Subject: Small folding spraying drone

Hello,

We make crop-spraying equipment and sell it through farm dealers. Growers with small or steep plots ask them for a six-rotor spraying drone that holds 10 litres and folds up to travel in a pickup. Please design it for 3,000 aircraft a year.

It must fly on our existing battery: twelve cells, 44.4 V, 16 Ah, 4 kg, with an AS150-size anti-spark plug. The pilot changes it between tanks, and one charge must spray a full tank. We want at least 2 L/min in all, through standard flanged flat-fan tips under 11/16-16 caps. Full thrust should be at least twice the weight with a full tank.

Open, it may measure 2.2 m over the blade tips. Folded, it must fit a space 1.05 m by 0.95 m and 650 mm high. One person must be able to open and fold it without tools. Without battery and liquid it should weigh no more than 14 kg. Many of our customers may not take off above 25 kg, and we would like them to fly with a full tank.

It will work in dust and spray at up to 40 °C, land hard on rough ground, and be hosed down every evening. Take a 3 g landing with everything on board as the load for the legs. Dealers do the repairs, so they must be able to change a blade, a drive or a whole arm with ordinary hand tools and without soldering.

We have moulding presses, a machine shop and an assembly hall. Regular suppliers bring us castings, forgings, extrusions, sheet metal, composites, hollow plastic mouldings, printed parts, springs, foam, rubber and circuit boards.

Regards,
Product manager

---

## What a full tank asks of each rotor

I allow 12.5 kg for the aircraft. With 4 kg of battery and 10 kg of liquid it weighs 26.5 kg, so each rotor hovers at 26.5 × 9.81 / 6 = 43 N. The arms must bear full throttle, which I put at 111 N a rotor until a thrust stand says otherwise. In a 3 g landing each of four legs takes 26.5 × 9.81 × 3 / 4 = 195 N.

## Rotors that fit in 2.2 m

In a six-rotor ring, neighbouring axes are as far apart as each is from the centre.

| Rotor | Result | Verdict |
|---|---|---|
| 762 mm | Span at least 2 × (762 + 381) = 2,286 mm, with the tips touching | Too wide |
| 457 mm | Ideal hover power rises to 582/457 = 1.27 times | Wastes battery |
| 582 mm, 703.5 mm out | Span 1,989 mm, tips 121.5 mm apart | Chosen |

## Folding round the nozzles

| Fold | At the limits | Verdict |
|---|---|---|
| Downward | The nozzle drops reach 260 mm below the arms. From a hinge 328 mm out they would point in to 68 mm from the centre, where pump and sump hang under the tank | Drops must come off first |
| Sideways, 112° | Drops stay upright; each drive parks 432 mm out, beyond the next arm's hinge | Chosen |

Over the drives' lamp noses the folded aircraft measures about 950 × 850 mm. The price is that no arm can swing right out alone: all six open together, or the neighbour first goes half-way.

The lock must carry 111 N × 0.3755 m = 42 N m. Its moulded parts have yet to be worked out for that load, with thread roots, creep and heat counted in. A side latch would pass its wear straight into play at the rotor. I use a screwed sleeve instead. The fixed socket carries one part of its thread and the swinging link another, and a cone in the sleeve wedges the two together. Its 3 mm of travel in reserve takes up 0.47 mm of wear on the radius. A nylon clip on each hinge holds the neighbouring arm when folded.

## Arms in two materials

The inner arm is an eight-sided aluminium extrusion, 38 mm over the flats. The flats stop it turning, and four walls are 3.6 mm thick to take M3 threads. At the outer root screws the moment is at most 111 N × 0.5585 m = 62 N m. With the holes taken out the section modulus is about 2,600 mm³, which gives 24 MPa.

The outer arm is a 30 × 27 mm carbon tube. At the link's mouth it sees 35 N m on 912 mm³, or 38 MPa. It weighs 67 g; the same tube in aluminium would weigh 117 g.

## Drive and blades

A direct-drive motor leaves no gears to keep free of dust. Hovering takes an estimated 1.2 N m at 3,980 rpm. At 180 rpm/V the motor gives 0.053 N m/A, so its continuous 25 A makes 1.3 N m and its 66 A peak 3.5 N m. The full thrust is under a tenth of a 6900 bearing's static rating of about 1.27 kN.

At 6,198 rpm a blade of about 37 g, with its centre of mass about 120 mm out, pulls 0.037 × 0.120 × 649² = 1.9 kN; I allow 2.0 kN. The root's eye has (18.4 − 6.2) × 8 = 98 mm² left, so it sees 20 MPa on average, and about three times that at the hole's edge. Whether damp nylon bears this at 40 °C without fatigue isn't shown: the eye's size must be worked out for it, and spin-tested, before release. Hub and cap hold the pin at both ends.

The controller lies under its motor, on a finned heat sink that closes a gasketed room. Four feet on the mount bear on the metal, so the motor does not stand on rubber.

## Tank, battery and spray line

The tank hangs under the body with the battery on its deck. The filler's mouth stands 208 mm forward, clear of the body's edge at 160 mm. An open vent in its cap would weep in hard manoeuvres, so the rubber vent plug ends in a duckbill: its 6 mm slit lets air in, and liquid presses it shut. A blown tank would thin out over the 9 to 11 mm deep pins that form its insert seats. Rotational moulding builds a wall round them, but its size strays: the hangers' 8.5 mm holes let an M5 screw move 1.75 mm, which covers 1% at 173 mm from the centre.

Four flanged flat-fan tips of size 015, under the 11/16-16 caps asked for, pass 4 × 0.57 = 2.3 L/min at 2.8 bar. The bought diaphragm pump is rated at 5 L/min and 3.5 bar. Rubber boots let the nozzle drops give way when struck.

## Legs

The legs lean 19°, which puts the skids 142 mm outboard of the leg tops. If the skids slide freely, 195 N bends a leg by 28 N m. Its 20 × 17 mm tube has 375 mm³: 74 MPa, low for 7075-T6, which yields at about 500 MPa.

## Making 3,000 a year

| Pieces | Material and process | What it asks of the shape |
|---|---|---|
| Body, hinge parts, motor mounts, fittings | PA6-GF30, moulded | Draft; loose cores for the body's four slanted sockets; threads in bores cut afterwards |
| Blades | PA6-GF30, moulded in two hands | Parting on the twisted chord; roots cored from below |
| Parking clips | PA6, moulded | Jaws that bend |
| Canopy | ABS, moulded and painted | Slotted screw holes, as it shrinks unlike the body |
| Tank | HDPE, rotomoulded | Round edges; threaded necks moulded apart and welded on |
| Inner arms | Aluminium 6061-T6, extruded, sawn and tapped | One section throughout |
| Legs, skids | Aluminium 7075-T6 tube, sawn and drilled | Straight lengths |
| Bells, hubs | Aluminium 6061-T6, turned or milled | Few set-ups |
| Heat sinks, motor bases | Aluminium A380, die cast | Drafted fins; bearing seats machined |
| Battery plate | Aluminium 5052-H32, laser cut | Flat |
| Gaskets; boots and plugs | Silicone, die cut; EPDM, moulded | Flat rings; undercuts that stretch, and the vent's slit cut afterwards |

Motors' windings and magnets, bearings, carbon tubes, pump, flow meter, nozzles and avionics are bought.

## Wires and hoses

Each drive's loom runs inside both tubes and past the fold pivot to plugs on the distribution board and the flight controller in the body. The 8 mm hoses to the nozzles run outside in soft clips; the suction hose is 10 mm. The drives have no fuses, because one that blew would drop the aircraft; each controller limits its own current. At full throttle the six would draw 6 × 60 = 360 A through a plug rated at 90 A, so that can last only seconds: the flight controller has still to be set to throttle back before the plug overheats.

## Assembly and dealer repair

Drives are built and soldered on the bench, then bolted and clamped to their tubes. Inner arms go into the body, the outer arms are hinged on and their looms drawn in. Power board, landing gear and tank follow, then avionics, nozzles, canopy and blades.

To change an arm, the dealer lifts canopy and controller plate, unplugs the loom, takes out its rubber bush, draws the loom out, frees the hose if there is one and removes the pivot bolt. The inner arm comes out once its collar and four root screws are undone and, on two arms, the mast's clamp. A drive comes off its tube with its loom. A blade needs the two screws of the hub cap.

## Check against the brief

| Target | Verdict |
|---|---|
| 10 L | To be tested; estimated at 11.9 L to the brim |
| 2.2 m open | Met: 1,989 mm |
| 1.05 × 0.95 m folded, 650 mm high | Met: about 950 × 850 mm, and 575 mm to the satellite receivers |
| 14 kg empty | To be weighed: I allow 12.5 kg, but a sum over all pieces and wires comes nearer 13.5 kg; either would do |
| 25 kg with a full tank | Missed: 26.5 kg. The limit allows 8.5 L, or 7.5 L at 13.5 kg empty, and 25 − 4 − 14 = 7 L if the changes below use up the 14 kg |
| 2 L/min | To be tested: the tips pass 2.3 L/min if the pump holds 2.8 bar at them after hose losses |
| One tank on one charge | To be tested: spraying takes 10 / 2.3 = 4.3 min; hovering at about 83 A would empty 16 Ah in 11.6 min |
| Twice the weight in thrust | To be tested; 111 / 43 = 2.6 expected |
| Battery and plug | Plug size met, and a turn latch frees the battery's plate by hand. The battery's fit is open: its size must be asked of the buyer, as the bay is 136 mm high, less the leads that hang in it. The plug's current is to be tested, as hover takes an estimated 83 A of its 90 A, or 87 A at 13.5 kg empty |
| Opening by one person, no tools | To be tested, as the arms depend on each other |
| 40 °C, dust, hosing | To be tested; controller transistors estimated at 66 °C in hover |
| 3 g landing | To be tested: leg tubes at 74 MPa if all four legs share the load; uneven landings and moulded fittings are unproven |
| Dealer repairs | Met for blade, drive and arm: all held by screws, threads, plugs and push-in fittings, with no soldering |

Weak spots, and what is to be done next. Points 1, 3, 4 and 6 are needs that the design misses: the model that follows has none of these changes yet. All points hold up its release, the last until the buyer answers:

1. At 13.5 kg empty, a full tank leaves almost no margin on the motor and plug ratings. Larger rotors, within 2.2 m, and stronger motors must restore it; their sizes have to be worked out, within the 0.5 kg left below 14 kg, which the catches and baffles below must share.
2. How long the plug bears the 360 A of full throttle is not known. A bench test must set the time after which the flight controller throttles back.
3. The lock sleeves are only hand tight, and must prove themselves under vibration. Each needs a spring catch that stops it from unscrewing in flight and lets go by hand. It must hold wherever wear lets the sleeve stop, and its form has to be worked out.
4. The tank has no baffles. It needs some, as surging liquid can upset the aircraft; they cost volume. Their shape, and a way to fix them in a rotomoulded tank, have to be worked out.
5. The strength of the lock's moulded parts and of the blades' eyes is not shown. Both must be worked out, and the blades spin-tested.
6. With a full tank, 25 kg allows an aircraft of only 25 − 4 − 10 = 11 kg, 2.5 kg below the sum over all pieces. Questions to the buyer: how large is the battery, and may customers under that limit fly with the tank part-filled? If they may not, the aircraft must lose these 2.5 kg and all that the changes above add.

design.py (build123d, millimetres) builds the pieces and their assembly, and ends with product, the parts list, where each made piece names the folder of its shop programs. Its other words: bodies: what moves as one, the first standing still; joins: how the copies of a body hold; joints: a tree, each at 0 in the pose drawn; stops: copies that meet at the end of a range; followers: pushed along until they touch; order: each copy with the way it comes from, and how far; show: about six seconds of the product at work; slings: cloth or cord fast to two bodies; limbs: a latch, tab or flap that bends as part of its piece; carries: the load of its use; yearly: how many are made in a year; spec: the ratings, loads, sizes and flows of such a product; drives: what moves each axis; tools: tool points with their payload; balances: it walks, flies, swims or balances; harnesses: wires and cables with their ends, holds and runs, cut to length; tolerances: datums, sizes and fits that matter, by piece. Part 1 of 4:

FILE: design.py
"""Folding six-rotor spraying drone, 10 litres: arms folded, blades stowed, battery off. The nose points to +y."""
import functools
import math

from build123d import *


# ---- Skeleton
ARMS = range(6)
ARM_Z = 470                     # arm axes above the floor
ROTOR_R = 703.5
HINGE_R, PIVOT_Y = 328, 22      # fold pivot: along the arm and beside it
FOLD = 112
REACH = ROTOR_R - HINGE_R
SPRAY_ARMS = (0, 1, 2, 3)       # the two lateral and the two front arms
MAST_ARMS = (0, 3)
DRAFT = 0.6

# ---- Fasteners
M3_CLEAR, M4_CLEAR, M4_WASHER = 3.4, 4.5, (4.3, 9, 0.8)
M3_INSERT, M4_INSERT, M5_INSERT = (4, 6), (5, 8), (6, 10)   # diameter, length
THREAD_PLAY, THREAD_FLANK = 0.2, 30     # the mouldings' coarse threads, each given as core diameter, pitch, depth and play

# ---- Body (z from the arm axes)
BODY_FLAT, BODY_FLAT_HALF, BODY_NOTCH = 164, 36, (129, 64)
BODY_TOP, BODY_BOTTOM = 34, -36
BODY_WALL, BODY_WEB, BODY_RIB = 2.8, 2.5, 1.6
BODY_CHAMFER_Z, BODY_CHAMFER = -19, 13
RIB_STATIONS, RIB_PITCH = (80, 97, 113, 129, 145), 16
GRILLE_Y = (-20, -12, -4, 4, 12, 20)        # the ribs in the chamfer under each arm
WELL, WELL_POST_R = 62, 70      # half the width over the flats of the central well
ROOT_STOP, ROOT_MOUTH, ROOT_PORT_D = 95, 176, 28
ROOT_SCREWS = (113, 145)
ROOT_D, ROOT_PITCH, *_ = ROOT_THREAD = (45.6, 2.5, 1, THREAD_PLAY)
SOCKET_WALL = 2.9
CANOPY_SCREW_R = 157
TAIL_LENS = [(-9, 0), (9, 0), (13, 19), (-13, 19)]
TEETH_X = (-42, -30, -18, -6, 6, 18, 30, 42)
AERIAL_ALONG, AERIAL_Z = 0.62, 14
LEAD_ALONG, LEAD_Z, LEAD_HOLE = 0.72, 4, 8
CAMERA_Z, CAMERA_STEM = 2, 10

# ---- Canopy: each panel lies on a sphere (height of the crown, radius, y of the crown); runs of its right half
CANOPY_WALL, CANOPY_GAP, CANOPY_SKIRT = 2.1, 0.3, 24
GASKET_T, GASKET_GAP = 2, 1.5
FOAM_STRIP = (3, 2.4)       # width and free thickness of the canopy's seal
WING_DOME, FLANK_DOME, CHEEK_DOME, SPINE_DOME = (65, 610, 0), (76, 415, 0), (84, 345, 0), (92, 325, 3)
FLANK_STEP, FLANK_STEP_Z = [(52, -172), (96, -48), (111, -34), (116, 46)], 60
CHEEK_RUNS = [[(114, -40), (118, 40), (115, 95), (106, 135), (90, 172)]]
CHEEK_STEP, CHEEK_STEP_Z = [(40, -22), (170, 114), (170, 260)], 77      # where the cheeks fall to the flanks
SPINE_RUNS = [[(44, -178), (51, -116), (58, -10), (57, 96), (51, 180)]]
STEP_SLOPE, STEP_RUN = 50, 15

# ---- Covers and electronics
PLATE_T, PLATE_SIZE, PLATE_CORNER = 2, (140, 156), 26
PLATE_SLOTS = [(52, 0, 50, 14, 90), (-52, 0, 50, 14, 90), (0, 59, 26, 10, 0), (0, -59, 26, 10, 0)]
COVER_T, COVER_DISH, COVER_PAD_D = 2.5, 5, 6
MAIN_GROMMETS, MAIN_HOLE, MAIN_WIRE_D, MAIN_PAD_HOLE = [(15, 0), (-15, 0)], 18, 7.2, 5.4     # one for each pole
PUMP_GROMMET, PUMP_HOLE, SPRAY_LOOM_D = (0, -52), 14, 6
POWER_BOARD_D, POWER_BOARD_Z, POWER_BOARD_T, POWER_POST_R = 90, -28, 2, 40
POWER_POSTS, XT60_R, XT30_Y = (30, 150, 210, 330), 30, 38
VOLTS, RATED_AMPS, MAIN_AMPS = 44.4, 25, 90        # twelve cells; what one drive and the battery lead carry without end
CONTROLLER = (48, 72, 18)
POWER_MODULE, POWER_MODULE_AT = (34, 50, 14), (92, 0)
RADIO, RADIO_AT = (50, 32, 13), (0, 104)
HUB, HUB_AT = (44, 28, 12), (0, -102)
TAIL_BOARD, TAIL_LENS_BACK, TAIL_LENS_ROUND, TAIL_PADS_Y = (30, 24, 1.6), 6.5, 0.9, 9.5
LAMP_NETS = ("+5V", "RED", "GREEN", "BLUE")

# ---- Inner arm and root
INNER_AF, INNER_CORNER, INNER_END = 38, 5, 314
INNER_WALL, TAPPED_WALL, HOLLOW_CORNER = 1.8, 3.6, 10
SCREW_SEAT = 23                 # from the arm's axis to the heads of its screws
ROOT_BUSH_SEAT, ROOT_BUSH_GRIP = 6, 27      # from the wall of the well
HINGE_SLIP = 0.35               # the extrusion's width strays by 0.27
SLIP, LAND_W = 0.2, 2           # clearance of a tube in a moulded socket; width of the lands that guide it
COLLAR_X, COLLAR_L, COLLAR_D, COLLAR_LIP, COLLAR_RIBS = 167, 14, 55, 2.5, 44
COLLAR_START, COLLAR_RELIEF = 0.9, (7.5, COLLAR_L - COLLAR_LIP)

# ---- Fold joint (x from the pivot)
BARREL_D, BARREL_X = 45, -63
LUG_X, LUG_Y, LUG_Z, PIVOT_SEAT = (-17, 7), 31, (18.5, 26), 22
BAR_X, BAR_Y = -4, -26
FLANGE_HOLLOW = [(-22.8, 4), (-20.1, 11.6), (-14.9, 17.8), (-8.6, 21.3), (-8.6, 23.4), (-27, 23.4)]
HINGE_SCREWS = (-52, -22)
LINK_D, LINK_X, LINK_FLAT = 36.4, (-6, 62), [(-7, 16.6), (40, 18.1)]
LINK_PIN, LINK_PIN_X = (4, 35), 40      # across link and tube
LINK_PIN_SEAT = 3.95            # reamed in the link: a press fit for the ISO 2338 m6 pin
KNUCKLE_WEBS = [[(-1, 6), (3, 6), (3, 21), (-1, 21)], [(6.3, 6), (9.3, 6), (9.3, 17.5), (3.8, 24.5), (1.5, 22.6), (6.3, 16.5)]]
NOSE_END, NOSE_EDGE = 49, 4
NOSE_D, LOCK_PITCH, *_ = LOCK_THREAD = (41.5, 6, 1.6, THREAD_PLAY)
LOCK_START, LOCK_TURNS, LOCK_RELIEF = 13.7, 3, (30, 37)
CONE_X, CONE_D = 43, 39.6       # the nose tapers from here to this diameter
SLEEVE_X, SLEEVE_D, SLEEVE_FLUTES, SLEEVE_TRAVEL = (10, 66), 52, 36, 54
SLEEVE_BACK = (3, 6, 3, 6, 0, 54)       # how far each sleeve's lip stands off the end of its link
SLEEVE_RESERVE = 3                      # the same when its cone meets the nose: travel left to take up play and wear
TUBE_D, TUBE_BORE, TUBE_X = 30, 27, (14, REACH - 39)
CLIP_AT, CLIP_W, CLIP_EAR_Z, CLIP_JAW, CLIP_BARB = (2, -33), 10, (19.7, 24), 2.6, 2
JAW_ROOT, JAW_SPRING = (8, 14), 8      # where a jaw leaves the web, behind and above the tube's axis; degrees that let the tube past its barb
CLIP_ANGLE = FOLD - 150         # square to the parked tube
CLIP_STOW, CLIP_OVER = -180 - CLIP_ANGLE, 43

# ---- Drive (x from the rotor axis, z from the arm axis)
MOUNT_R, MOUNT_LOW, MOUNT_H, MOUNT_WALL = 35.5, -12.5, 18, 2.5
MOUNT_TAIL, MOUNT_NOSE, MOUNT_NOSE_HALF, MOUNT_DECK = (-70, 20), 45.5, 20, 3
MOUNT_NOSE_TOP, MOUNT_NOSE_SLOPE = 14.5, 33     # the lamp's hood, from the motor outward
CLAMP_X, CLAMP_D, CLAMP_SCREWS, CLAMP_Y, CLAMP_EAR = -89, 36, (-85, -76), 21.3, 5
MOUNT_BOLT_X, MOUNT_BOLT_HOLE, MOUNT_BOLT_SEAT = -64, 3.1, 17.5       # through mount and tube
COLUMN_R, COLUMN_D, COLUMN_ROUND, COLUMN_FOOT_D = 31, 10, 0.8, 7      # each foot passes through the gasket and bears on the heat sink
SPACER_D, SPACER_SHORT = 5, 0.2     # shorter than its column, so that the motor screw clamps the mount
POD_LENS_HALF, POD_LENS_H, POD_LENS_FLUTES = 15, 11.3, (-9, -3, 3, 9)
SINK_TOP, SINK_T, FIN_H, FIN_PITCH, FIN_GAP, SINK_SPINE = -14, 3, 5.5, 4.4, 3.1, 2.4
POD_GASKET_T = 2
ESC_D, ESC_NOSE, ESC_T, ESC_Z, ESC_SCREW_Y = 64, (40, 16), 1.6, -10, 28
PAD_SIZE, PAD_AT, PAD_GAP = (18, 38, 2), (8.5, 0), 1.5
MOTOR_D, BASE_TOP, TOWER_D, TOWER_WAIST, TOWER_Z = 69.4, 23, 28, 19.5, (15, 40)
STATOR_D, STATOR_Z, AIR_GAP = 62, (26, 41), 0.4
RING_Z, BELL_TOP = (25, 44), 48
VENTS, VENT_W, VENT_R, VENT_TOP = 12, 10, 22, 46        # the fan's passages under the bell's top
BEARING, BEARING_SEAT, BALL_D = (10, 22, 6), 21.99, 3.2      # 6900, with C3 clearance for its pressed outer ring
BEARING_SPRING = (10.2, 13.6, 1)        # bore, diameter, fitted height
WIRE_WAY_D, WIRE_WAY_Z = 14, 6
BUSH_X, BUSH_T, BUSH_HOLE, BUSH_SQUEEZE = -34.5, 5, 7.2, 0.4
PHASE_HOLE, PHASE_HOLE_X, PHASE_PITCH, PHASE_WIRE_D = (22, 9), 22, 6.6, 3.6
LOOM_PADS_X, LOOM_PAD_Y, WIRE_HOLE = -17, 4.6, 2.4
SHAFT_HEAD_D, SHAFT_HEAD_Z = 13, (46.5, 49.5)

# ---- Propeller, 23 x 8.8 inch
HUB_L, HUB_W, HUB_DISC, HUB_T, HUB_PCD = 68, 20, 32, 5, 24
BLADE_PIVOT, PIN_D, CAP_SCREW_Y, CAP_T = 24, 6, 11.5, 4.5
ROOT_T, ROOT_R, SHIM_T, ROOT_PLAY, TOE_IN = 8, 9.2, 0.5, 0.2, 1.7
SHANK_L, SHANK_TIP, SHANK_TIP_Z = 11, 42, (-1, 3.3)     # the root runs on straight, then tapers to a point on the blade
ROOT_GROOVES, GROOVE_W, GROOVE_FLOOR = [(2.5, 30, -5), (5.5, 34, 0), (2.5, 30, 5)], 1.6, -1      # from, to, y
BLADE_SPRING = (6.4, 11.6, 1.2)         # bore, diameter, fitted height
BLADE_Z = BELL_TOP + HUB_T + SHIM_T + ROOT_T / 2
CAP_Z = BLADE_Z + ROOT_T / 2 + SHIM_T + ROOT_PLAY
# from the pivot, to the leading edge, to the trailing edge, thickness, pitch angle
BLADE_ROWS = [(4, 7.5, 7.5, 5.5, 0), (12, 12.5, 12.5, 5.5, 1), (24, 16.5, 21, 5.1, 9), (40, 18.5, 30, 4.6, 16), (58, 19, 32, 4.3, 18),
              (90, 19, 30, 3.9, 17), (135, 17.5, 25.5, 3.3, 13), (185, 15, 20, 2.6, 10), (225, 12.5, 15, 2.1, 8), (268, 9, 9.5, 1.5, 7)]
BLADE_TIP, BLADE_STEP, BLADE_EDGE = BLADE_ROWS[-1][0] - 1, 8, 0.9
HOLDER_X, HOLDER_T, HOLDER_W, HOLDER_Z = -235, 12, 76, (-23, 76)
HOLDER_SWEEP, HOLDER_LIFT = 5.2, 130    # it is drawn off the blade tips in a flat arc, then lifted off the tube

# ---- Landing gear
TRACK, SKID_L, CUSHION_D = 518, 506, 42
SKID_Z = CUSHION_D / 2
LEG_D, LEG_WALL, LEG_Y, LEG_LEAN = 20, 1.5, 64, 19
LEG_SPAN = (ARM_Z + BODY_BOTTOM - SKID_Z) / math.cos(math.radians(LEG_LEAN))    # skid axis to body, along the leg
LEG_ENDS, LEG_SLIP, FITTING_D, FITTING_PAD = (13, 428), 0.1, 26, 14
TEE_BOLT, BRACE_S, SEAT_BOLT = 30, 350, 412    # along the leg
TEE_RUN, TEE_BRANCH = 38, 46
BRACE_D, BRACE_HOLE = 10, 8
END_FLANGE, END_BOSS = (41, 3), (23, 12)       # diameter and length on the plugs that close the skids
END_STEM = (LEG_D - 2 * LEG_WALL + 1.2, 24)    # squeezed into the tube
SKID_END = SKID_L / 2 - END_FLANGE[1] - END_BOSS[1]
CUSHION_BORE, CUSHION_Y = LEG_D - 0.6, (88, SKID_END)
CUSHION_WALL = (CUSHION_D - CUSHION_BORE) / 2
SEAT_SCREWS = [(-21, 12), (-21, -12), (-1, 19), (-1, -19)]
FLANGE_T = 3.5
PLUG_S, LEG_CLIP_S = 372, 147

# ---- Tank (z from its deck); right halves of the faceted blocks that the skin is rounded over
DECK_Z, TANK_ROUND, TANK_WALL, LEDGE_Z, BELT_Z, TANK_FLOOR = 288, 6, 2.5, -42, -64, -160
TAIL_TOP, TAIL_BELT, TAIL_FOOT = (82, -141, -6), (81, -164, BELT_Z), (84, -81, -154)
TANK_HULL = [TAIL_TOP, (120, -112.5, -6), (114, 104, -6), (86, 125, -6), TAIL_BELT, (143, -117.5, BELT_Z), (145, 108, BELT_Z), (109, 135, BELT_Z), TAIL_FOOT, (84, 0, -154), (37, 86, -154)]
TANK_LEDGE = [(159, -88, -48), (159, 88, -48), (160, -88, BELT_Z), (160, 88, BELT_Z), (136, -108, -48), (132, 100, -48), (138, -109, BELT_Z), (138, 101, BELT_Z), (92, -60, -134), (92, 0, -134)]
TANK_REAR_HORN = [(109, -39, 18), (122, -39, 18), (122, -92, 18), (109, -92, 18), (88, -18, -50), (136, -18, -50), (136, -107, -50), (88, -107, -50), (102, -110, -4), (123, -106, -4)]
TANK_FRONT_HORN = [(109, 39, 18), (122, 39, 18), (122, 100, 18), (109, 119, 18), (88, 18, -50), (136, 18, -50), (136, 108, -50), (88, 144, -50)]
TANK_RIDGE = [(123, -92, 16), (125, -110, -7), (150, -113, BELT_Z), (146, -109, -48), (136, -92, BELT_Z), (112, -86, -7), (136, -120, BELT_Z)]      # from each rear horn down to the corner
TANK_BROW = [(104, 118, 16), (85, 138, 16), (118, 120, -56), (66, 162, -56), (99, 107, -14)]
TANK_NOSE = [(54, 142, 14), (54, 222, 14), (40, 249, 14), (14, 262, 14), (59, 223, 2), (41, 250, 2), (14, 263, 2), (104, 136, BELT_Z), (31, 202, -67), (31, 90, -149)]
TANK_PARTING = [(400, 2), (226, 2), (139, BELT_Z), (-400, BELT_Z)]      # y, z of its widest line
TANK_TRAY = [(70, -88, 3), (72, -170, 3), (80, -80, 20), (82, -170, 20)]      # sunk in the deck behind the battery
TANK_POCKET = [(11, -8, 10), (12, 4, -42), (31, 32, 10), (26, 32, -42)]      # scooped out of each rear flank: along it, out of it, z
POCKET_AT, POCKET_ANGLE, POCKET_ROUND, POCKET_RIM = (108, -133), 37, 5, 3
TAIL_PAD = [(71, -51), (71, -16), (54, -9), (50, 13)]      # x, and up the tail from its upper inserts
TAIL_PAD_H, TAIL_PAD_ROUND, TAIL_PAD_DRAFT = 4.5, 4, 20
LATCH_BOSS_D = 20       # stands in the tray, under the battery plate's tab
TAIL_NUT_X, TAIL_NUTS_AT, BELLY_NUTS_AT = 40, (0.24, 0.89), (0.2, 0.5)      # blind inserts for radars, part of the way down the tail's pad and the slope under it
FILLER_Y, FILLER_FOOT, FILLER_TOP = 208, TANK_NOSE[0][2] + TANK_ROUND, 53  # the neck stands upright
NECK_FLANGE = (5, 2.4)      # width and thickness: the threaded necks are moulded by themselves and spin-welded to the tank
NECK_PLAY = 0.4
FILLER_D, FILLER_PITCH, *_ = FILLER_THREAD = (84, 5, 2, NECK_PLAY)
SUMP_Y, SUMP_END = 48, -181
SUMP_D, SUMP_PITCH, *_ = SUMP_THREAD = (44, 5, 2, NECK_PLAY)
FILLER_START, SUMP_START = -16, -15.5   # where the two turns of each neck begin, from the floor of its cap
CAP_D, CAP_H, CAP_WALL, SEAL_T = 108, 24, 2.5, 2
CAP_STAND = SEAL_T - 0.3        # a cap's floor over its neck, with the seal squeezed
NECK_LAND = 1.5                 # the rim that seals, outside the countersink in which the strainer hangs
FILLER_BASKET, SUMP_BASKET = 36, 70     # depths of the strainers; the sump's stands 46 clear above the tank's floor
HANGER_X, HANGER_HALF = 152, 19
HANGER_HOLE, HANGER_WASHER = 8.5, (5.3, 15, 2)        # room for a tank that is 1% large or small
BATTERY_T, BATTERY_HALF, BATTERY_Y, BATTERY_TAB = 2, 93, (-95, 101), -150
STRAP_X, STRAP_Y, STRAP_SLOT = (69, 79), (-54, 8, 70), (28, 3)
STRAP_CHANNEL = 2       # depth of the deck's two channels, in which the battery's straps pass under the plate
LATCH_Y, KNOB_OFFSET, STUD_Y = -119, 12, 98
TETHER_T, TETHER_LOOP = 2, 62
PUMP_AT, PUMP_FEET, PUMP_FOOT_T = (24, -42), (30, 30), 3
PUMP_SLOT = 8       # the slots in its foot point to the middle, and take up the tank's shrinkage
SPARE_INSERTS = [(115.5, 58, 24), (115.5, -58, 24), (50, 128, 22)]

# ---- Spray line, masts
HOSE_D, SUCTION_D, HOSE_DROP = 8, 10, 8
INNER_CLIP_X, OUTER_CLIP_X, BAND_W, BAND_T = 250, 202, 6, 1.5
BAND_FIT = 0.97         # the soft bands are stretched onto their tubes
NOZZLE_SCREW_X, ROD_D, ROD_Z, NOZZLE_TIP = 3.5 * FIN_PITCH, 14, (-102, -206), -260
MAST_X, MAST_D, MAST_Z, MAST_CLAMP_W, MAST_SCREW_Y = 225, 14, (25, 88), 18, 27
STRAP_EAR, FOOT_EAR = 4.5, 7.5
SADDLE_PINCH = 0.06     # each half bears on three of the arm's flats
SADDLE_FLARE = 4        # degrees: leads the clamp onto the arm, and lets its mould shut on a slope
GPS_D, GPS_Z = 63, (91, 105)
ROD_WALL, MAST_WALL, DISH_D, SPIGOT_L = 2, 1, 40, 14
ROD_THREAD, ROD_PITCH, ROD_TAP, STEM_L = 12, 1, 12, 10


# ---- Features that many pieces share
def lean(height, angle=DRAFT):
    """How far a drafted wall of this height leans in."""
    return abs(height) * math.tan(math.radians(angle))


def turned(point, angle):
    c, s = math.cos(math.radians(angle)), math.sin(math.radians(angle))
    return (point[0] * c - point[1] * s, point[0] * s + point[1] * c)


def both_sides(half):
    """A whole outline from its right half."""
    return [*half, *((-p[0], *p[1:]) for p in reversed(half))]


def rect(x0, x1, y0, y1):
    return [(x0, y0), (x1, y0), (x1, y1), (x0, y1)]


def regular(flats, sides):
    return [turned((flats / 2 / math.cos(math.pi / sides), 0), (k + 0.5) * 360 / sides) for k in range(sides)]


def inset(points, by):
    """The outline moved inward, with mitred corners."""
    area = sum(a[0] * b[1] - a[1] * b[0] for a, b in zip(points, [*points[1:], points[0]]))
    moved = []
    for k, p in enumerate(points):
        before, here, after = (Vector(q[0], q[1]) for q in (points[k - 1], p, points[(k + 1) % len(points)]))
        u, v = (here - before).normalized(), (after - here).normalized()
        shift = Vector(-u.Y - v.Y, u.X + v.X) * (math.copysign(1, area) * by / (1 + u.dot(v)))
        moved.append((p[0] + shift.X, p[1] + shift.Y))
    return moved


def outline(points, z=0, on=Plane.XY, corner=0):
    """A sketch through the points at height z over a plane, with rounded corners if wanted."""
    face = Face(Wire.make_polygon([(x, y, z) for x, y in points]))
    return on * (face.fillet_2d(corner, face.vertices()) if corner else face)


def stacked(points, levels, on=Plane.XY, corner=0):
    """A solid through levels (height, inset) of one outline."""
    if corner:
        return Solid.make_loft([outline(inset(points, by), z, on, corner - by).outer_wire() for z, by in levels], ruled=True)
    return faceted([[(*p, z) for p in inset(points, by)] for z, by in levels], on)


def faceted(rings, on=Plane.XY):
    sides = [[a[k - 1], a[k], b[k], b[k - 1]] for a, b in zip(rings, rings[1:]) for k in range(len(a))]
    return on * Solid(Shell([Face(Wire.make_polygon(f)) for f in (rings[0], *sides, rings[-1])])).fix()


def drafted(points, z0, z1, widest=0, angle=DRAFT, on=Plane.XY, corner=0):
    """An extrusion from z0 to z1 whose walls lean in from the height at which it is widest."""
    return stacked(points, [(z, lean(z - widest, angle)) for z in sorted({z0, min(max(widest, z0), z1), z1})], on, corner)


def spun(profile, on=Plane.XY):
    """A profile (radius, height) revolved about the normal of a plane."""
    return on * Solid.revolve(Face(Wire.make_polygon([(r, 0, h) for r, h in profile])), 360, Axis.Z)


def pin(d, z0, z1, at=(0, 0), widest=None, angle=DRAFT, on=Plane.XY):
    """A round boss or core pin; with widest, it is drafted from that height."""
    levels = [z0, z1] if widest is None else sorted({z0, min(max(widest, z0), z1), z1})
    radii = [(d / 2 - (0 if widest is None else lean(z - widest, angle)), z) for z in levels]
    return on * (Pos(*at) * spun([(0, z0), *radii, (0, z1)]))


def fluted(d, depth, count, z0, z1, on=Plane.XY, land=0.5):
    """A grip with ribs along its axis, drafted from z0."""
    step = 360 / count
    tooth = [(depth, -land / 2 - 0.12), (0, -land / 2), (0, land / 2), (depth, land / 2 + 0.12)]
    ring = [turned((d / 2 - low, 0), (k + part) * step) for k in range(count) for low, part in tooth]
    return drafted(ring, z0, z1, z0, on=on)


def half_width(thread, height, play=0):
    """Half the width of a thread's ridge at a height over its core."""
    _, pitch, depth, _ = thread
    return pitch / 4 + play - (height - depth / 2) * lean(1, THREAD_FLANK)


def ridge(thread, start, first, last, play=0, foot=0.3):
    """A right-hand trapezoidal ridge between two angles, its middle at the height start where the angle is 0; with play, the groove that it runs in."""
    core, pitch, depth, _ = thread
    flank = [(core / 2 + h, half_width(thread, max(h, 0.3 * h - 0.21), play)) for h in sorted({-foot, -min(foot, 0.3), depth + play})]
    section = outline([*flank, *((r, -w) for r, w in reversed(flank))], on=Plane.XZ)
    count = math.ceil((last - first) / 180)
    arc = (last - first) / count
    length = Solid.sweep(section, Wire([Edge.make_helix(pitch, pitch * arc / 360, core / 2)]), is_frenet=True)
    return [Pos(0, 0, start + pitch * a / 360) * Rot(0, 0, a) * length for a in (first + k * arc for k in range(count))]


def nut_bores(thread):
    """The diameters of an inside thread's crests and of its groove."""
    core, _, depth, play = thread
    return core + 2 * play, core + 2 * (depth + play)


def nut_thread(thread, start, mouth, relief):
    """The groove of an inside thread, from the mouth up to its relief. It is turned in the moulding, not formed on an unscrewing core"""
    _, pitch, _, play = thread
    first, last = (360 * (z - start) / pitch for z in (mouth - pitch / 2, relief[0] + pitch / 2))
    return [*ridge(thread, start, first, last, play, 0), pin(nut_bores(thread)[1] + 0.2, *relief)]


def octagon(flats, z, on=Plane.XY):
    """The inner arm's section, grown or shrunk to this width over the flats."""
    return outline(regular(flats, 8), z, on, INNER_CORNER + (flats - INNER_AF) / 2)


def eight_sided(levels, on=Plane.XY):
    return Solid.make_loft([octagon(flats, z, on).outer_wire() for z, flats in levels], ruled=True)


def tube_seat(across, floor, mouth, on=Plane.XY, sides=0):
    """The core of a socket for a round or eight-sided tube: drafted, with a lead-in, and with narrow straight lands that guide the tube."""
    lead = math.copysign(0.5, mouth - floor)
    levels = [(z, across + 2 * (0.1 + lean(z - floor) + more)) for z, more in ((floor, 0), (mouth - lead, 0), (mouth, 0.4))]
    r = across / 2
    if sides:
        core = drafted(regular(levels[0][1], sides), *sorted((floor, mouth)), floor, -DRAFT)
        core = core.fillet(INNER_CORNER, core.edges().sort_by(SortBy.LENGTH)[-sides:]) + eight_sided([(mouth - 2 * lead, levels[1][1] - 0.7), levels[2]])
    else:
        core = spun([(0, floor), *((d / 2, z) for z, d in levels), (0, mouth)])
    land = stacked([(r, floor - lead), (r + 3, floor - lead), (r + 3, mouth + lead), (r, mouth - 7 * lead)], [(-LAND_W / 2, 0), (LAND_W / 2, 0)], Plane.XZ)
    return on * core.cut(*around([land], sides or 6, 0 if sides else 30))


def cut(*solids):
    add(list(solids), mode=Mode.SUBTRACT)


def around(solids, count=6, start=0):
    return [Rot(0, 0, start + k * 360 / count) * s for k in range(count) for s in solids]


ALONG_X = Plane.YZ                                              # sketch x is y, sketch y is z
ALONG_Y = Plane((0, 0, 0), x_dir=(-1, 0, 0), z_dir=(0, 1, 0))   # sketch x is -x, sketch y is z
FLIP = Rot(180, 0, 0)


# ---- Body and canopy
BODY_QUARTER = [(BODY_FLAT, BODY_FLAT_HALF), BODY_NOTCH, turned((BODY_FLAT, -BODY_FLAT_HALF), 60), turned((BODY_FLAT, BODY_FLAT_HALF), 60)]
BODY_PLAN = both_sides([*((x, -y) for x, y in reversed(BODY_QUARTER)), *BODY_QUARTER])
BODY_END = BODY_QUARTER[-1][1]
WELL_POSTS = [turned((WELL_POST_R, 0), 30 + 60 * k) for k in ARMS]
PLATE_POSTS = [WELL_POSTS[k] for k in (0, 2, 3, 5)]
SOCKET_AF = INNER_AF + SLIP
ROOT_PAD = SOCKET_AF / 2 + SOCKET_WALL
SEAT_X = TRACK / 2 - LEG_SPAN * math.sin(math.radians(LEG_LEAN))
SEAT_INSERTS = [(sx * (SEAT_X + x), sy * LEG_Y + y) for sx in (1, -1) for sy in (1, -1) for x, y in SEAT_SCREWS]


def on_wall(facet, along, z):
    """A plane on the body's outer wall, part of the way along a facet of its front right quarter; its normal points out."""
    a, b = (Vector(*p, z) for p in BODY_QUARTER[facet:facet + 2])
    way = (b - a).normalized()
    out = Vector(way.Y, -way.X)
    return Plane(a + (b - a) * along - out * lean(z), x_dir=way, z_dir=out)


AERIAL_SEATS = [Rot(0, 0, a) * on_wall(1, AERIAL_ALONG, AERIAL_Z).location for a in (0, 180)]
LEAD_WALL = on_wall(0, LEAD_ALONG, LEAD_Z)
LEAD_SEATS = [Plane((s * LEAD_WALL.origin.X, LEAD_WALL.origin.Y, LEAD_Z), z_dir=(s * LEAD_WALL.z_dir.X, LEAD_WALL.z_dir.Y, 0)).location for s in (1, -1)]
CAMERA_SEAT = Pos(0, BODY_END, CAMERA_Z) * ALONG_Y.location
WALL_HOLES = [*((seat, 6.5) for seat in AERIAL_SEATS), *((seat, LEAD_HOLE) for seat in LEAD_SEATS), (CAMERA_SEAT, CAMERA_STEM + 0.5)]


def body_skin(wall=0):
    """The body's outside or, with a wall, the room within it."""
    twelve = [turned((BODY_FLAT, s * BODY_FLAT_HALF), 60 * k) for k in ARMS for s in (-1, 1)]
    slope = (BODY_CHAMFER + 2) / (BODY_CHAMFER_Z - BODY_BOTTOM)
    foot = stacked(twelve, [(BODY_BOTTOM + wall, BODY_CHAMFER + wall * (1.3 - slope)), (BODY_CHAMFER_Z + 2 * wall, wall * (1.3 - 2 * slope) - 2), (60, wall * (1.3 - 2 * slope) - 2)])
    if wall:
        return stacked(BODY_PLAN, [(BODY_BOTTOM, wall + lean(BODY_TOP - BODY_BOTTOM)), (BODY_TOP + 1, wall)]) & foot
    return drafted(BODY_PLAN, BODY_BOTTOM - 1, BODY_TOP) & foot


@functools.cache
def body_cells():
    """Cores between the ribs: those from above down to the web, from below up to it, from above down to the floor, from below up to a deck."""
    rib, side, web = BODY_RIB / 2, 2 * RIB_PITCH, BODY_WEB / 2
    stations = (WELL + BODY_WALL - rib, *RIB_STATIONS, BODY_FLAT - BODY_WALL + rib)
    rows = [[inset(rect(a, b, y, y + RIB_PITCH), rib) for y in range(-side, side, RIB_PITCH)] for a, b in zip(stations, stations[1:])]
    grille = [inset(rect(*stations[-2:], a, b), rib) for a, b in zip((-side, *GRILLE_Y), (*GRILLE_Y, side))]
    over_arms, under_arms = ([[turned(p, 60 * k) for p in cell] for k in ARMS for row in (*rows[:-1], last) for cell in row] for last in (rows[-1], grille))

    def between(k, a, b):
        return inset([turned(p, 60 * k) for p in ((a, side), (b, side), turned((b, -side), 60), turned((a, -side), 60))], rib)

    flanks = [between(k, RIB_STATIONS[0], 190) for k in (0, 2, 3, 5)]
    ends = [between(k, RIB_STATIONS[3], 190) for k in (1, 4)]
    decks = [between(k, a, b) for k in (1, 4) for a, b in zip(RIB_STATIONS, RIB_STATIONS[1:4])]
    corners = [between(k, WELL + 5, RIB_STATIONS[0]) for k in ARMS]
    top, bottom, room = BODY_TOP + 1, BODY_BOTTOM - 1, body_skin(BODY_WALL)
    return ([drafted(c, web, top, top) for c in over_arms + corners], [drafted(c, bottom, -web, bottom) for c in under_arms + corners],
            [drafted(c, bottom, top, top) & room for c in flanks + ends], [drafted(c, bottom, BODY_TOP - BODY_WEB, bottom) for c in decks])


def root_bore():
    """The arm's socket with its lead-in, and the wire port to the well."""
    return [tube_seat(SOCKET_AF, ROOT_STOP, ROOT_MOUTH, ALONG_X, 8),
            spun([(0, WELL - 2), (ROOT_PORT_D / 2, WELL - 2), (INNER_AF / 2 - 2, ROOT_STOP), (0, ROOT_STOP)], ALONG_X)]


def insert_hole(at, face, way, depth):
    """Seat of an M3 insert in a face at that height, cored on to the depth; way is 1 upward, -1 downward."""
    r, seat = M3_INSERT[0] / 2, M3_INSERT[1]
    return Pos(*at) * spun([(0, face), (r, face), (r, face + way * seat), (r - lean(depth - seat), face + way * depth), (0, face + way * depth)])


def tail_window():
    return stacked(TAIL_LENS, [(BODY_END - 5, 0), (BODY_END + 1, -lean(6, 1))], Plane.XZ)


def make_body(moulded=False):
    with BuildPart() as sockets:
        add(eight_sided([(ROOT_STOP - 3, 2 * ROOT_PAD - 0.4), (BODY_FLAT - 1, 2 * ROOT_PAD + 1)], ALONG_X))
        add(spun([(0, WELL + 1), (ROOT_PORT_D / 2 + 2.6, WELL + 1), (INNER_AF / 2, ROOT_STOP - 2), (0, ROOT_STOP - 2)], ALONG_X))
        add([pin(11.5, BODY_BOTTOM, BODY_TOP, (x, 0), 0) for x in ROOT_SCREWS])
        add(pin(9.5, ROOT_PAD - 2, BODY_TOP, (CANOPY_SCREW_R, 0), 0))
        add(body_skin(), mode=Mode.INTERSECT)
        add(spun([(0, BODY_FLAT - 2), (ROOT_D / 2, BODY_FLAT - 2), (ROOT_D / 2, ROOT_MOUTH), (0, ROOT_MOUTH)], ALONG_X))
    screw_wells = [pin(7, z0, z1, (x, 0), end) for x in ROOT_SCREWS for z0, z1, end in ((SCREW_SEAT, 40, 40), (-40, -SCREW_SEAT, -40))]
    screw_holes = [pin(M3_CLEAR, -30, 30, (x, 0)) for x in ROOT_SCREWS]
    with BuildPart() as body:
        add(body_skin())
        add([drafted(rect(x - 1.5, x + 1.5, s * (BODY_END - 12), s * (BODY_END - 0.6)), BODY_BOTTOM + 4, BODY_CHAMFER_Z, 0) for x in TEETH_X for s in (1, -1)])
        cut(*(cell for group in body_cells() for cell in group), drafted(regular(2 * WELL, 6), -40, 40, angle=-DRAFT))
        add([*around([sockets.part]), *(pin(9, BODY_BOTTOM, BODY_TOP, p, 0) for p in WELL_POSTS),
             *(pin(8, BODY_BOTTOM + 1, BODY_BOTTOM + 10, p, BODY_BOTTOM) for p in SEAT_INSERTS)])
        cut(*around([*root_bore(), *screw_wells, *screw_holes, insert_hole((CANOPY_SCREW_R, 0), BODY_TOP, -1, 11)]), tail_window(),
            *(insert_hole(p, BODY_TOP, -1, BODY_TOP - 1) for p in WELL_POSTS), *(insert_hole(p, BODY_BOTTOM, 1, -BODY_BOTTOM - 1) for p in WELL_POSTS),
            *(insert_hole(p, BODY_BOTTOM, 1, 8) for p in SEAT_INSERTS))
        if not moulded:
            cut(*(seat * pin(d, -6, 2) for seat, d in WALL_HOLES))
        add(around([ALONG_X * turn for turn in ridge(ROOT_THREAD, COLLAR_X + COLLAR_START, 60, 780)]), clean=False)
    return body.part


def dome_height(dome, x, y):
    crown, radius, y0 = dome
    return crown - radius + math.sqrt(radius ** 2 - x ** 2 - (y - y0) ** 2)


def dome_solid(dome):
    crown, radius, y0 = dome
    return Pos(0, y0, crown - radius) * Rot(0, 90, 0) * Solid.make_sphere(radius)


def panel(dome, runs):
    """A raised panel of the canopy, with sloping sides."""
    runs = [*runs, *([(-x, y) for x, y in reversed(run)] for run in reversed(runs))]
    edge = [p for run in runs for p in run]

    def ring(by, level=None):
        spots = iter(Vector(*q, dome_height(dome, *p) + lean(1, STEP_SLOPE) * by if level is None else level) for p, q in zip(edge, inset(edge, by)))
        laid = [[next(spots) for _ in run] for run in runs]
        return Wire([e for a, b in zip(laid, [*laid[1:], laid[0]]) for e in (Edge.make_spline(a), Edge.make_line(a[-1], b[0]))])

    return Solid.make_loft([ring(-STEP_RUN, 0), ring(-STEP_RUN), ring(7), ring(7, 110)], ruled=True) & dome_solid(dome)


def terrace(half, z):
    """Straight sloping sides that pass through an outline at height z."""
    return stacked(both_sides(half), [(level, (level - z) / lean(1, STEP_SLOPE)) for level in (18, 88)])


@functools.cache
def canopy_crown():
    with BuildPart() as crown:
        add(dome_solid(WING_DOME) & pin(380, 5, 100))
        add(dome_solid(FLANK_DOME) & terrace(FLANK_STEP, FLANK_STEP_Z))
        add(panel(CHEEK_DOME, CHEEK_RUNS) & terrace(CHEEK_STEP, CHEEK_STEP_Z))
        add(panel(SPINE_DOME, SPINE_RUNS))
    return crown.part


CANOPY_SCREWS = [turned((CANOPY_SCREW_R, 0), 60 * k) for k in ARMS]
CANOPY_SEAT, CANOPY_SLOT = 44, 4.4      # the screws' slots point to the middle, as canopy and body shrink unlike


def canopy_below(depth, levels):
    """What lies that deep under the crown, within levels (height, inset) of the body's plan."""
    return (Pos(0, 0, -depth) * canopy_crown()) & stacked(BODY_PLAN, levels)


def make_canopy():
    skirt, ledge = -CANOPY_GAP - CANOPY_WALL, BODY_TOP + GASKET_GAP
    room = canopy_below(CANOPY_WALL + 0.2, [(CANOPY_SKIRT - 1, -CANOPY_GAP - 0.3), (ledge, -CANOPY_GAP), (ledge, 2), (100, 3.5)])
    with BuildPart() as canopy:
        add(canopy_below(0, [(CANOPY_SKIRT, skirt - 0.3), (100, skirt + 3)]))
        add(stacked(rect(-17, 17, -BODY_END - 5, -BODY_END + 2), [(CANOPY_SKIRT, 0), (CANOPY_SKIRT + 2, 0.3), (CANOPY_SKIRT + 7, 3)]))   # brow over the tail lens
        cut(room.cut(*(Pos(*p) * spun([(0, BODY_TOP), (3.4, BODY_TOP), (3.6, CANOPY_SEAT - 2.5), (5.4, CANOPY_SEAT - 2), (5.7, 60), (0, 60)]) for p in CANOPY_SCREWS)))
        cut(*(pin(7.2, CANOPY_SEAT, 60, p, CANOPY_SEAT, -2) for p in CANOPY_SCREWS))
        with BuildSketch(Plane.XY.offset(BODY_TOP)):
            with PolarLocations(CANOPY_SCREW_R, len(ARMS)):
                SlotOverall(CANOPY_SLOT, M3_CLEAR)
        extrude(amount=CANOPY_SEAT - BODY_TOP, taper=-DRAFT, mode=Mode.SUBTRACT)
    return canopy.part


def make_canopy_gasket():
    """Sponge strip off the roll, stuck on the body's rim flush with its outer edge; its ends are butted at the tail."""
    with BuildPart() as gasket:
        extrude(outline(inset(BODY_PLAN, 0.3)) - outline(inset(BODY_PLAN, 0.3 + FOAM_STRIP[0])), FOAM_STRIP[1], dir=(0, 0, 1))
    return gasket.part


def make_tail_lens():
    """z points out of the wall."""
    hollow = stacked(TAIL_LENS, [(-TAIL_LENS_BACK - 1, 1.7), (0.3, 1.9)])
    with BuildPart() as lens:
        add(stacked(TAIL_LENS, [(-TAIL_LENS_BACK, 0.15), (0, 0), (0, -1), (2, -0.4)]))
        add([drafted(rect(x - 0.8, x + 0.8, 2, 17), 2, 2.4, 2, 45) for x in range(-6, 7, 3)])
        cut(hollow.fillet(TAIL_LENS_ROUND, hollow.edges()))
    return lens.part


def make_tail_board():
    with BuildPart() as board:
        Box(*TAIL_BOARD, align=(Align.CENTER, Align.CENTER, Align.MIN))
    return board.part


def make_controller_plate():
    with BuildPart() as plate:
        with BuildSketch() as plan:
            Rectangle(*PLATE_SIZE)
            chamfer(plan.vertices(), PLATE_CORNER)
            for x, y, length, width, angle in PLATE_SLOTS:
                with Locations((x, y)):
                    SlotOverall(length, width, rotation=angle, mode=Mode.SUBTRACT)
            with Locations(*PLATE_POSTS):
                Circle(M3_CLEAR / 2, mode=Mode.SUBTRACT)
        extrude(amount=PLATE_T)
    return plate.part


POWER_SCREWS = [turned((POWER_POST_R, 0), a) for a in POWER_POSTS]
COVER_PLAN = regular(2 * WELL + 10, 6)


def make_bottom_cover():
    """z from the body's underside. Six pads reach through the gasket and limit its squeeze."""
    post, top = POWER_BOARD_Z - BODY_BOTTOM, -GASKET_GAP
    with BuildPart() as cover:
        add(drafted(COVER_PLAN, top - COVER_T, top, top, 2, corner=8))
        add(stacked(COVER_PLAN, [(-COVER_T - COVER_DISH, 12), (top - COVER_T, 10.2)]))
        cut(stacked(COVER_PLAN, [(-COVER_DISH, 13.6), (top, 12.3)]))
        add([pin(COVER_PAD_D, top, 0, p, top, 2) for p in WELL_POSTS])
        add([pin(7.5, -COVER_DISH, post, p, -COVER_DISH, 1) for p in POWER_SCREWS])
        cut(*(insert_hole(p, post, -1, post + COVER_DISH) for p in POWER_SCREWS), *(pin(M3_CLEAR, -9, 1, p) for p in WELL_POSTS),
            *(pin(MAIN_HOLE, -9, 1, p) for p in MAIN_GROMMETS), pin(PUMP_HOLE, -9, -COVER_DISH, PUMP_GROMMET))
    return cover.part


def make_cover_gasket():
    with BuildPart() as gasket:
        with BuildSketch():
            add(outline(COVER_PLAN, corner=8))
            add(outline(inset(COVER_PLAN, 11.5)), mode=Mode.SUBTRACT)
            with Locations(*WELL_POSTS):
                Circle(COVER_PAD_D / 2 - 0.2, mode=Mode.SUBTRACT)
        extrude(amount=GASKET_T)
    return gasket.part


def make_power_board():
    with BuildPart() as board:
        with BuildSketch():
            Circle(POWER_BOARD_D / 2)
            with Locations(*POWER_SCREWS):
                Circle(1.6, mode=Mode.SUBTRACT)
            with Locations(*MAIN_GROMMETS):
                Circle(MAIN_PAD_HOLE / 2, mode=Mode.SUBTRACT)
        extrude(amount=POWER_BOARD_T)
    return board.part


# ---- Arm
def inner_arm_hollow():
    """The section of the extrusion's hollow: the four sides that are tapped are the thicker ones, and its corners are too round for the loom to wedge in."""
    flat = INNER_AF / 2 - TAPPED_WALL
    half = (INNER_AF / 2 - INNER_WALL) * math.sqrt(2) - flat
    return outline([turned((flat, s * half), 90 * k) for k in range(4) for s in (-1, 1)], corner=HOLLOW_CORNER)


def make_inner_arm():
    """x from the body's centre."""
    with BuildPart() as tube:
        extrude(octagon(INNER_AF, ROOT_STOP, ALONG_X) - ALONG_X.offset(ROOT_STOP) * inner_arm_hollow(), INNER_END - ROOT_STOP, dir=(1, 0, 0))
        cut(*(pin(3, -30, 30, (x, 0)) for x in ROOT_SCREWS), *(Rot(a, 0, 0) * pin(3, -30, 30, (HINGE_R + x, 0)) for x in HINGE_SCREWS for a in (0, 90)))
    return tube.part


def make_root_collar(moulded=False):
    r, bore, lip = COLLAR_D / 2, nut_bores(ROOT_THREAD)[0] / 2, COLLAR_L - COLLAR_LIP
    with BuildPart() as collar:
        add(spun([(0, 0), (r - 1.4, 0), (r - 1.6, lip + 1), (r - 3.1, COLLAR_L), (0, COLLAR_L)]))
        add(fluted(COLLAR_D, 2, COLLAR_RIBS, 0, lip))
        cut(spun([(0, 0), (bore + 1.2, 0), (bore + lean(lip), 0.8), (bore, lip), (bore - 2.3, lip), (bore - 2.3, COLLAR_L), (0, COLLAR_L)]))
        if not moulded:
            cut(*nut_thread(ROOT_THREAD, COLLAR_START, 0, COLLAR_RELIEF))
    return collar.part


def make_root_seal():
    with BuildPart() as seal:
        add(pin(ROOT_D + 3, 0, COLLAR_X + COLLAR_L - COLLAR_LIP - ROOT_MOUTH + 0.5))
        extrude(octagon(INNER_AF - 0.4, -1), 6, dir=(0, 0, 1), mode=Mode.SUBTRACT)
    return seal.part


def make_root_bush():
    """A split cone grommet. It is laid round the loom behind its plugs, and pushed from the well into the arm's wire port; z from the well's wall."""
    r, neck, (z0, z1) = ROOT_PORT_D / 2, BUSH_HOLE / 2, (ROOT_BUSH_GRIP - BUSH_T / 2, ROOT_BUSH_GRIP + BUSH_T / 2)
    with BuildPart() as bush:
        add(spun([(r - 2, -2), (r + 3, -2), (r + 3, 0), (r + 0.6, 0), (r + 1.1, ROOT_BUSH_SEAT), (r - 0.5, ROOT_BUSH_SEAT + 5), (neck + 2, z0 + 1), (neck + 2, z1), (neck, z1), (neck, z0), (r - 2, ROOT_BUSH_SEAT + 3)]))
        cut(stacked(rect(-0.05, 0.05, -2 * r, 0), [(-3, 0), (z1 + 1, 0)]))
    return bush.part


def lock_thread(middle, arc, foot=0.3):
    """The share of the sleeve's thread that one side of the joint carries; 0 is the pivot's side."""
    return [ALONG_X * part for k in range(LOCK_TURNS) for part in ridge(LOCK_THREAD, LOCK_START + k * LOCK_PITCH, middle - arc / 2, middle + arc / 2, foot=foot)]


def socket_bore():
    return tube_seat(INNER_AF + HINGE_SLIP, INNER_END - HINGE_R, BARREL_X, ALONG_X, 8)


def socket_mouth(end=NOSE_END + 1):
    """What the core from the outer end forms: the link's cradle, the fork, and the hollows of the flange."""
    r, back = LINK_D / 2 + 0.1, INNER_END - HINGE_R
    return [pin(2 * r, back - 1, end, widest=LINK_X[1], on=ALONG_X),
            drafted(rect(-1, 40, -r - 0.05, r + 0.05), back + 1.2, end, LINK_X[1], on=ALONG_X),
            stacked(rect(NOSE_EDGE, 40, -LUG_Z[0], LUG_Z[0]), [(back + 1.2, 0), (LUG_X[1], -lean(20))], ALONG_X),
            stacked(rect(NOSE_EDGE, 40, -30, 30), [(LUG_X[1], -lean(20)), (end, -lean(end + 20))], ALONG_X),
            stacked([*FLANGE_HOLLOW, *((y, -z) for y, z in reversed(FLANGE_HOLLOW))], [(BAR_X + 3, 0.15), (LUG_X[1] + 0.5, 0), (end, 0)], ALONG_X)]

def make_hinge_socket(moulded=False):
    r, top = BARREL_D / 2, LUG_Z[1]
    lug = [(LUG_X[0], LUG_Y), (LUG_X[0], 8), (BAR_X, -2), (BAR_X, BAR_Y), (LUG_X[1], BAR_Y), (LUG_X[1], LUG_Y)]
    fan = [[(-14.5, 28.5), (-14.5, 24.5), (-6.5, 24.5), (-6.5, 28.5)], [(-14.5, 22.5), (-14.5, 15.5), (-6.5, 19.5), (-6.5, 22.5)],
           [(-14.5, 13), (-11.5, 7.5), (-4.4, 15.2), (-6.2, 17)], [(-9.5, 6), (-3, 1.5), (-0.5, 15), (-2.3, 15)], [(-1.8, -4), (4.5, -4), (4.5, 15.5), (1.7, 15)]]
    with BuildPart() as socket:
        add(spun([(0, BARREL_X), (r + 1, BARREL_X), (r + 1, BARREL_X + 3), (r, BARREL_X + 4), (r, LUG_X[1] - 1), (NOSE_D / 2, LUG_X[1] - 1),
                  (NOSE_D / 2, CONE_X), (CONE_D / 2, NOSE_END), (0, NOSE_END)], ALONG_X))
        add(drafted(lug, -top, top, corner=3))
        add([pin(9, 0.2 - CLIP_EAR_Z[0], CLIP_EAR_Z[0] - 0.2, CLIP_AT, 0), drafted([(CLIP_AT[0] - 4, CLIP_AT[1]), (CLIP_AT[0] - 0.5, CLIP_AT[1]), (BAR_X + 3, BAR_Y - 1.5), (BAR_X + 3, BAR_Y + 3), (BAR_X + 0.2, BAR_Y + 3), (BAR_X + 0.2, BAR_Y - 1.5)], 0.2 - CLIP_EAR_Z[0], CLIP_EAR_Z[0] - 0.2)])
        add([Rot(a, 0, 0) * pin(9.5, 19.5, SCREW_SEAT, (x, 0), 19.5, 10) for x in HINGE_SCREWS for a in (0, 90, 180, 270)])
        add(pin(14.5, -SCREW_SEAT - 0.6, SCREW_SEAT + 0.6, (sum(HINGE_SCREWS) / 2, 0), 0, 1))
        add(lock_thread(180, 180))
        cut(socket_bore(), *socket_mouth())
        cut(*(drafted(cell, z0, z1, end, 2) for cell in fan for z0, z1, end in ((top - 4.5, top, top), (-top, 4.5 - top, -top))))
        cut(*(drafted(cell, -top, 4.5 - top, -top, 2) for cell in (rect(-1.8, 4.5, -7.2, -5.2), rect(-2.5, 4.5, 26.6, 28.8))))
        cut(drafted(rect(-5, 5, PIVOT_Y - 5, PIVOT_Y + 6.6), PIVOT_SEAT, top, top, 2, corner=3), *(pin(M3_CLEAR, -30, 30, (x, 0)) for x in HINGE_SCREWS))
        if moulded:
            cut(pin(3.2, -30, 30, (0, PIVOT_Y), 0, -DRAFT), pin(2.5, -21, 21, CLIP_AT, 0, -DRAFT))
        else:
            cut(pin(4.1, -30, 30, (0, PIVOT_Y)), pin(3.1, -30, 30, CLIP_AT), *(pin(M3_CLEAR, -30, 30, (-x, 0), on=ALONG_Y) for x in HINGE_SCREWS))
    return socket.part


def link_bores():
    return [spun([(0, LINK_X[0]), (15, LINK_X[0]), (14.3, LINK_X[0] + 1.5), (14, TUBE_X[0]), (0, TUBE_X[0])], ALONG_X), tube_seat(TUBE_D + 0.1, TUBE_X[0], LINK_X[1], ALONG_X)]


def make_hinge_link(moulded=False):
    r, half = LINK_D / 2, LUG_Z[0] - 0.1
    with BuildPart() as link:
        add(spun([(0, LINK_X[0]), (r - 1.7, LINK_X[0]), (r - lean(LINK_X[1]), 0), (r, LINK_X[1] - 0.6), (r - 0.6, LINK_X[1]), (0, LINK_X[1])], ALONG_X))
        cut(*(turn * stacked([*LINK_FLAT, (LINK_FLAT[0][0], r + 1)], [(-r, 0), (r, 0)], Plane.XZ) for turn in (Rot(), FLIP)))
        add([pin(11, -half, half, (0, PIVOT_Y), 0), *(drafted(web, -half + 0.6, half - 0.6) for web in KNUCKLE_WEBS)])
        add(lock_thread(0, 140, (NOSE_D - LINK_D) / 2 + 1))
        cut(*link_bores(), pin(3.2, -20, 20, (0, PIVOT_Y), 0, -DRAFT) if moulded else pin(4.1, -20, 20, (0, PIVOT_Y)))
        if not moulded:
            cut(pin(LINK_PIN_SEAT, -20, 20, (-LINK_PIN_X, 0), on=ALONG_Y))
    return link.part


def sleeve_bore():
    """The thread's crests, the cone that wedges nose and link together, and the lip that rides on the tube."""
    a, b, crest = *SLEEVE_X, nut_bores(LOCK_THREAD)[0] / 2
    taper = (NOSE_D - CONE_D) / (NOSE_END - CONE_X)
    return [(crest + 2, a), (crest + lean(LOCK_RELIEF[1] - a), a + 1.2), (crest, LOCK_RELIEF[1]), (NOSE_D / 2, CONE_X - SLEEVE_RESERVE), (CONE_D / 2 - taper * SLEEVE_RESERVE, NOSE_END + SLEEVE_RESERVE),
            (LINK_D / 2 + 0.3, LINK_X[1]), (TUBE_D / 2 + 0.2, LINK_X[1]), (TUBE_D / 2 + 0.15, b)]


def make_lock_sleeve(moulded=False):
    """z along the arm, from the pivot when the lip meets the link."""
    a, b, r = *SLEEVE_X, SLEEVE_D / 2
    with BuildPart() as sleeve:
        add(spun([(0, a), (r, a), (r - 0.1, a + 3), (r - 1.3, a + 3), (r - 1.9, a + 35), (r - 3.6, a + 42), (r - 3.9, b - 4), (r - 7, b - 2), (r - 7.3, b), (0, b)]))
        add([fluted(SLEEVE_D - 0.4, 1.8, SLEEVE_FLUTES, a + 2, a + 35), fluted(SLEEVE_D - 6.2, 1, 60, a + 38, a + 49)])
        add(around([drafted(rect(r - 3, r - 0.35, -2.2, 2.2), a + 2, a + 35, a + 2)], 4, 45))
        cut(spun([(0, a), *sleeve_bore(), (0, b)]))
        if not moulded:
            cut(*nut_thread(LOCK_THREAD, LOCK_START, a, LOCK_RELIEF))
    return sleeve.part


def make_outer_arm():
    """Both cross holes are drilled in one jig, square to each other: they set the rotor's axis upright."""
    with BuildPart() as tube:
        with BuildSketch(ALONG_X.offset(TUBE_X[0])):
            Circle(TUBE_D / 2)
            Circle(TUBE_BORE / 2, mode=Mode.SUBTRACT)
        extrude(amount=TUBE_X[1] - TUBE_X[0])
        cut(pin(LINK_PIN[0], -20, 20, (-LINK_PIN_X, 0), on=ALONG_Y), pin(MOUNT_BOLT_HOLE, -20, 20, (REACH + MOUNT_BOLT_X, 0)))
    return tube.part


FOLDED = Pos(HINGE_R, PIVOT_Y) * Rot(0, 0, FOLD) * Pos(0, -PIVOT_Y)
CLIP_SEAT = Pos(HINGE_R + CLIP_AT[0], CLIP_AT[1]) * Rot(0, 0, CLIP_ANGLE)
CLIP_REACH = ((Rot(0, 0, 60) * CLIP_SEAT).inverse() * FOLDED).position.X       # pivot to the parked tube's axis


def clip_side(by, y):
    """The clip's outline: a fork at the pivot, and two jaws that flare at their tips."""
    c, r, (low, high) = CLIP_REACH, TUBE_D / 2, CLIP_EAR_Z
    barb = math.degrees(math.asin((r - CLIP_BARB) / r))
    grip, back = (Vector(c, 0) + Vector(*turned((radius, 0), barb)) for radius in (r + by, r + CLIP_JAW - by))
    flare, crown = Vector(*turned((12 - by, 0), 33)), Vector(c, 0) + Vector(*turned((r + CLIP_JAW - by, 0), 125))
    upper = [Edge.make_line(a, b) for run in ([(6 + by, 0), (6 + by, low + by), (by, low + by), (by, high - by), (16, high - by)], [back, back + flare, grip + flare, grip]) for a, b in zip(run, run[1:])]
    upper += [Edge.make_spline([Vector(16, high - by), Vector(33, 16 - by), crown], [Vector(1, 0), Vector(1, 0.2)]),
              Edge.make_three_point_arc(crown, (c, r + CLIP_JAW - by), back), Edge.make_three_point_arc(grip, (c, r + by), (c - r - by, 0))]
    return Plane.XZ * (Pos(0, 0, y) * Wire([*upper, *(e.mirror(Plane.XZ) for e in upper)]))


def make_parking_clip(moulded=False):
    half, (low, high) = CLIP_W / 2, CLIP_EAR_Z
    cells = [[(8.5, 1), (19, 1), (19, 10), (8.5, 10)], [(8.5, 12), (19, 12), (19, 21), (8.5, 21)], [(21, 1), (36, 1), (37.5, 7.5), (40.5, 12.5), (32, 13.5), (21, 20)]]
    with BuildPart() as clip:
        add(Solid.make_loft([clip_side(lean(y, 1), y) for y in (-half, 0, half)], ruled=True))
        add([pin(CLIP_W - 0.4, z0, z1) for z0, z1 in ((low + 0.1, high - 0.1), (0.1 - high, -low - 0.1))])
        cut(*(drafted([(x, s * z) for x, z in cell], y0, y1, end, 2, Plane.XZ) for cell in cells for s in (1, -1) for y0, y1, end in ((1.2, 6, half), (-6, -1.2, -half))))
        if not moulded:
            cut(pin(3.1, -30, 30))
    return clip.part


# ---- Drive
COLUMNS = [turned((COLUMN_R, 0), a) for a in (45, 135, 225, 315)]
HUB_SCREWS = [turned((HUB_PCD / 2, 0), a) for a in (45, 135, 225, 315)]
ESC_SCREWS = [(0, ESC_SCREW_Y), (0, -ESC_SCREW_Y)]
NOZZLE_SCREWS = [(NOZZLE_SCREW_X, 0), (-NOZZLE_SCREW_X, 0)]
PHASE_WIRES = [(PHASE_HOLE_X, s * PHASE_PITCH) for s in (1, 0, -1)]
SINK_BOTTOM = SINK_TOP - SINK_T - FIN_H
SINK_TAP, SINK_DRILL = 5.8, 6.8     # the nozzle screws' blind holes: thread, and full diameter


def pod_plan(by, z):
    """The drive's footprint: round under the motor, tapering to the tube, with the lamp's nose outboard."""
    r, (tail, half) = MOUNT_R + 0.5 - by, MOUNT_TAIL
    cheek, nose = turned((r, 0), 38 - by), (MOUNT_NOSE - 2.5 - by, MOUNT_NOSE_HALF - by)
    upper = [Edge.make_line((tail + by, half - 0.8 * by), turned((r, 0), 105)), Edge.make_three_point_arc(turned((r, 0), 105), (0, r), cheek), Edge.make_line(cheek, nose)]
    ends = [Edge.make_three_point_arc(nose, (MOUNT_NOSE - by, 0), (nose[0], -nose[1])), Edge.make_line((tail + by, 0.8 * by - half), (tail + by, half - 0.8 * by))]
    return Pos(0, 0, z) * Wire([*upper, *ends, *(e.mirror(Plane.XZ) for e in upper)])


def pod(levels):
    return Solid.make_loft([pod_plan(by, z) for z, by in levels], ruled=True)


def clamp_bore():
    """The seat of the 30 mm tube, its stop, the wire way and the clamp's slit."""
    r, stop = TUBE_D / 2 + 0.05, TUBE_X[1] - REACH
    return [tube_seat(2 * r, stop, CLAMP_X, ALONG_X), pin(TUBE_BORE, stop, stop + 9, widest=stop, on=ALONG_X) - pin(2 * MOUNT_R, -MOUNT_H, MOUNT_H), pin(WIRE_WAY_D, stop, stop + 9, (0, WIRE_WAY_Z), stop, on=ALONG_X),
            stacked(rect(-30, 30, -0.9, 0.9), [(CLAMP_X, 0), (MOUNT_TAIL[0] - 1, lean(18))], ALONG_X)]


def lens_notch(by=0):
    return stacked(rect(MOUNT_R, MOUNT_NOSE + 5, -POD_LENS_HALF, POD_LENS_HALF), [(MOUNT_LOW, by), (MOUNT_LOW + POD_LENS_H - by, by + 1)])


def under_hood(depth=0):
    """What lies that deep under the sloping top of the lamp's hood."""
    slope = [(MOUNT_R + out, MOUNT_NOSE_TOP - depth - out * lean(1, MOUNT_NOSE_SLOPE)) for out in (15, -3)]
    return spun([(0, -MOUNT_H), (slope[0][0], -MOUNT_H), *slope, (0, slope[1][1])])
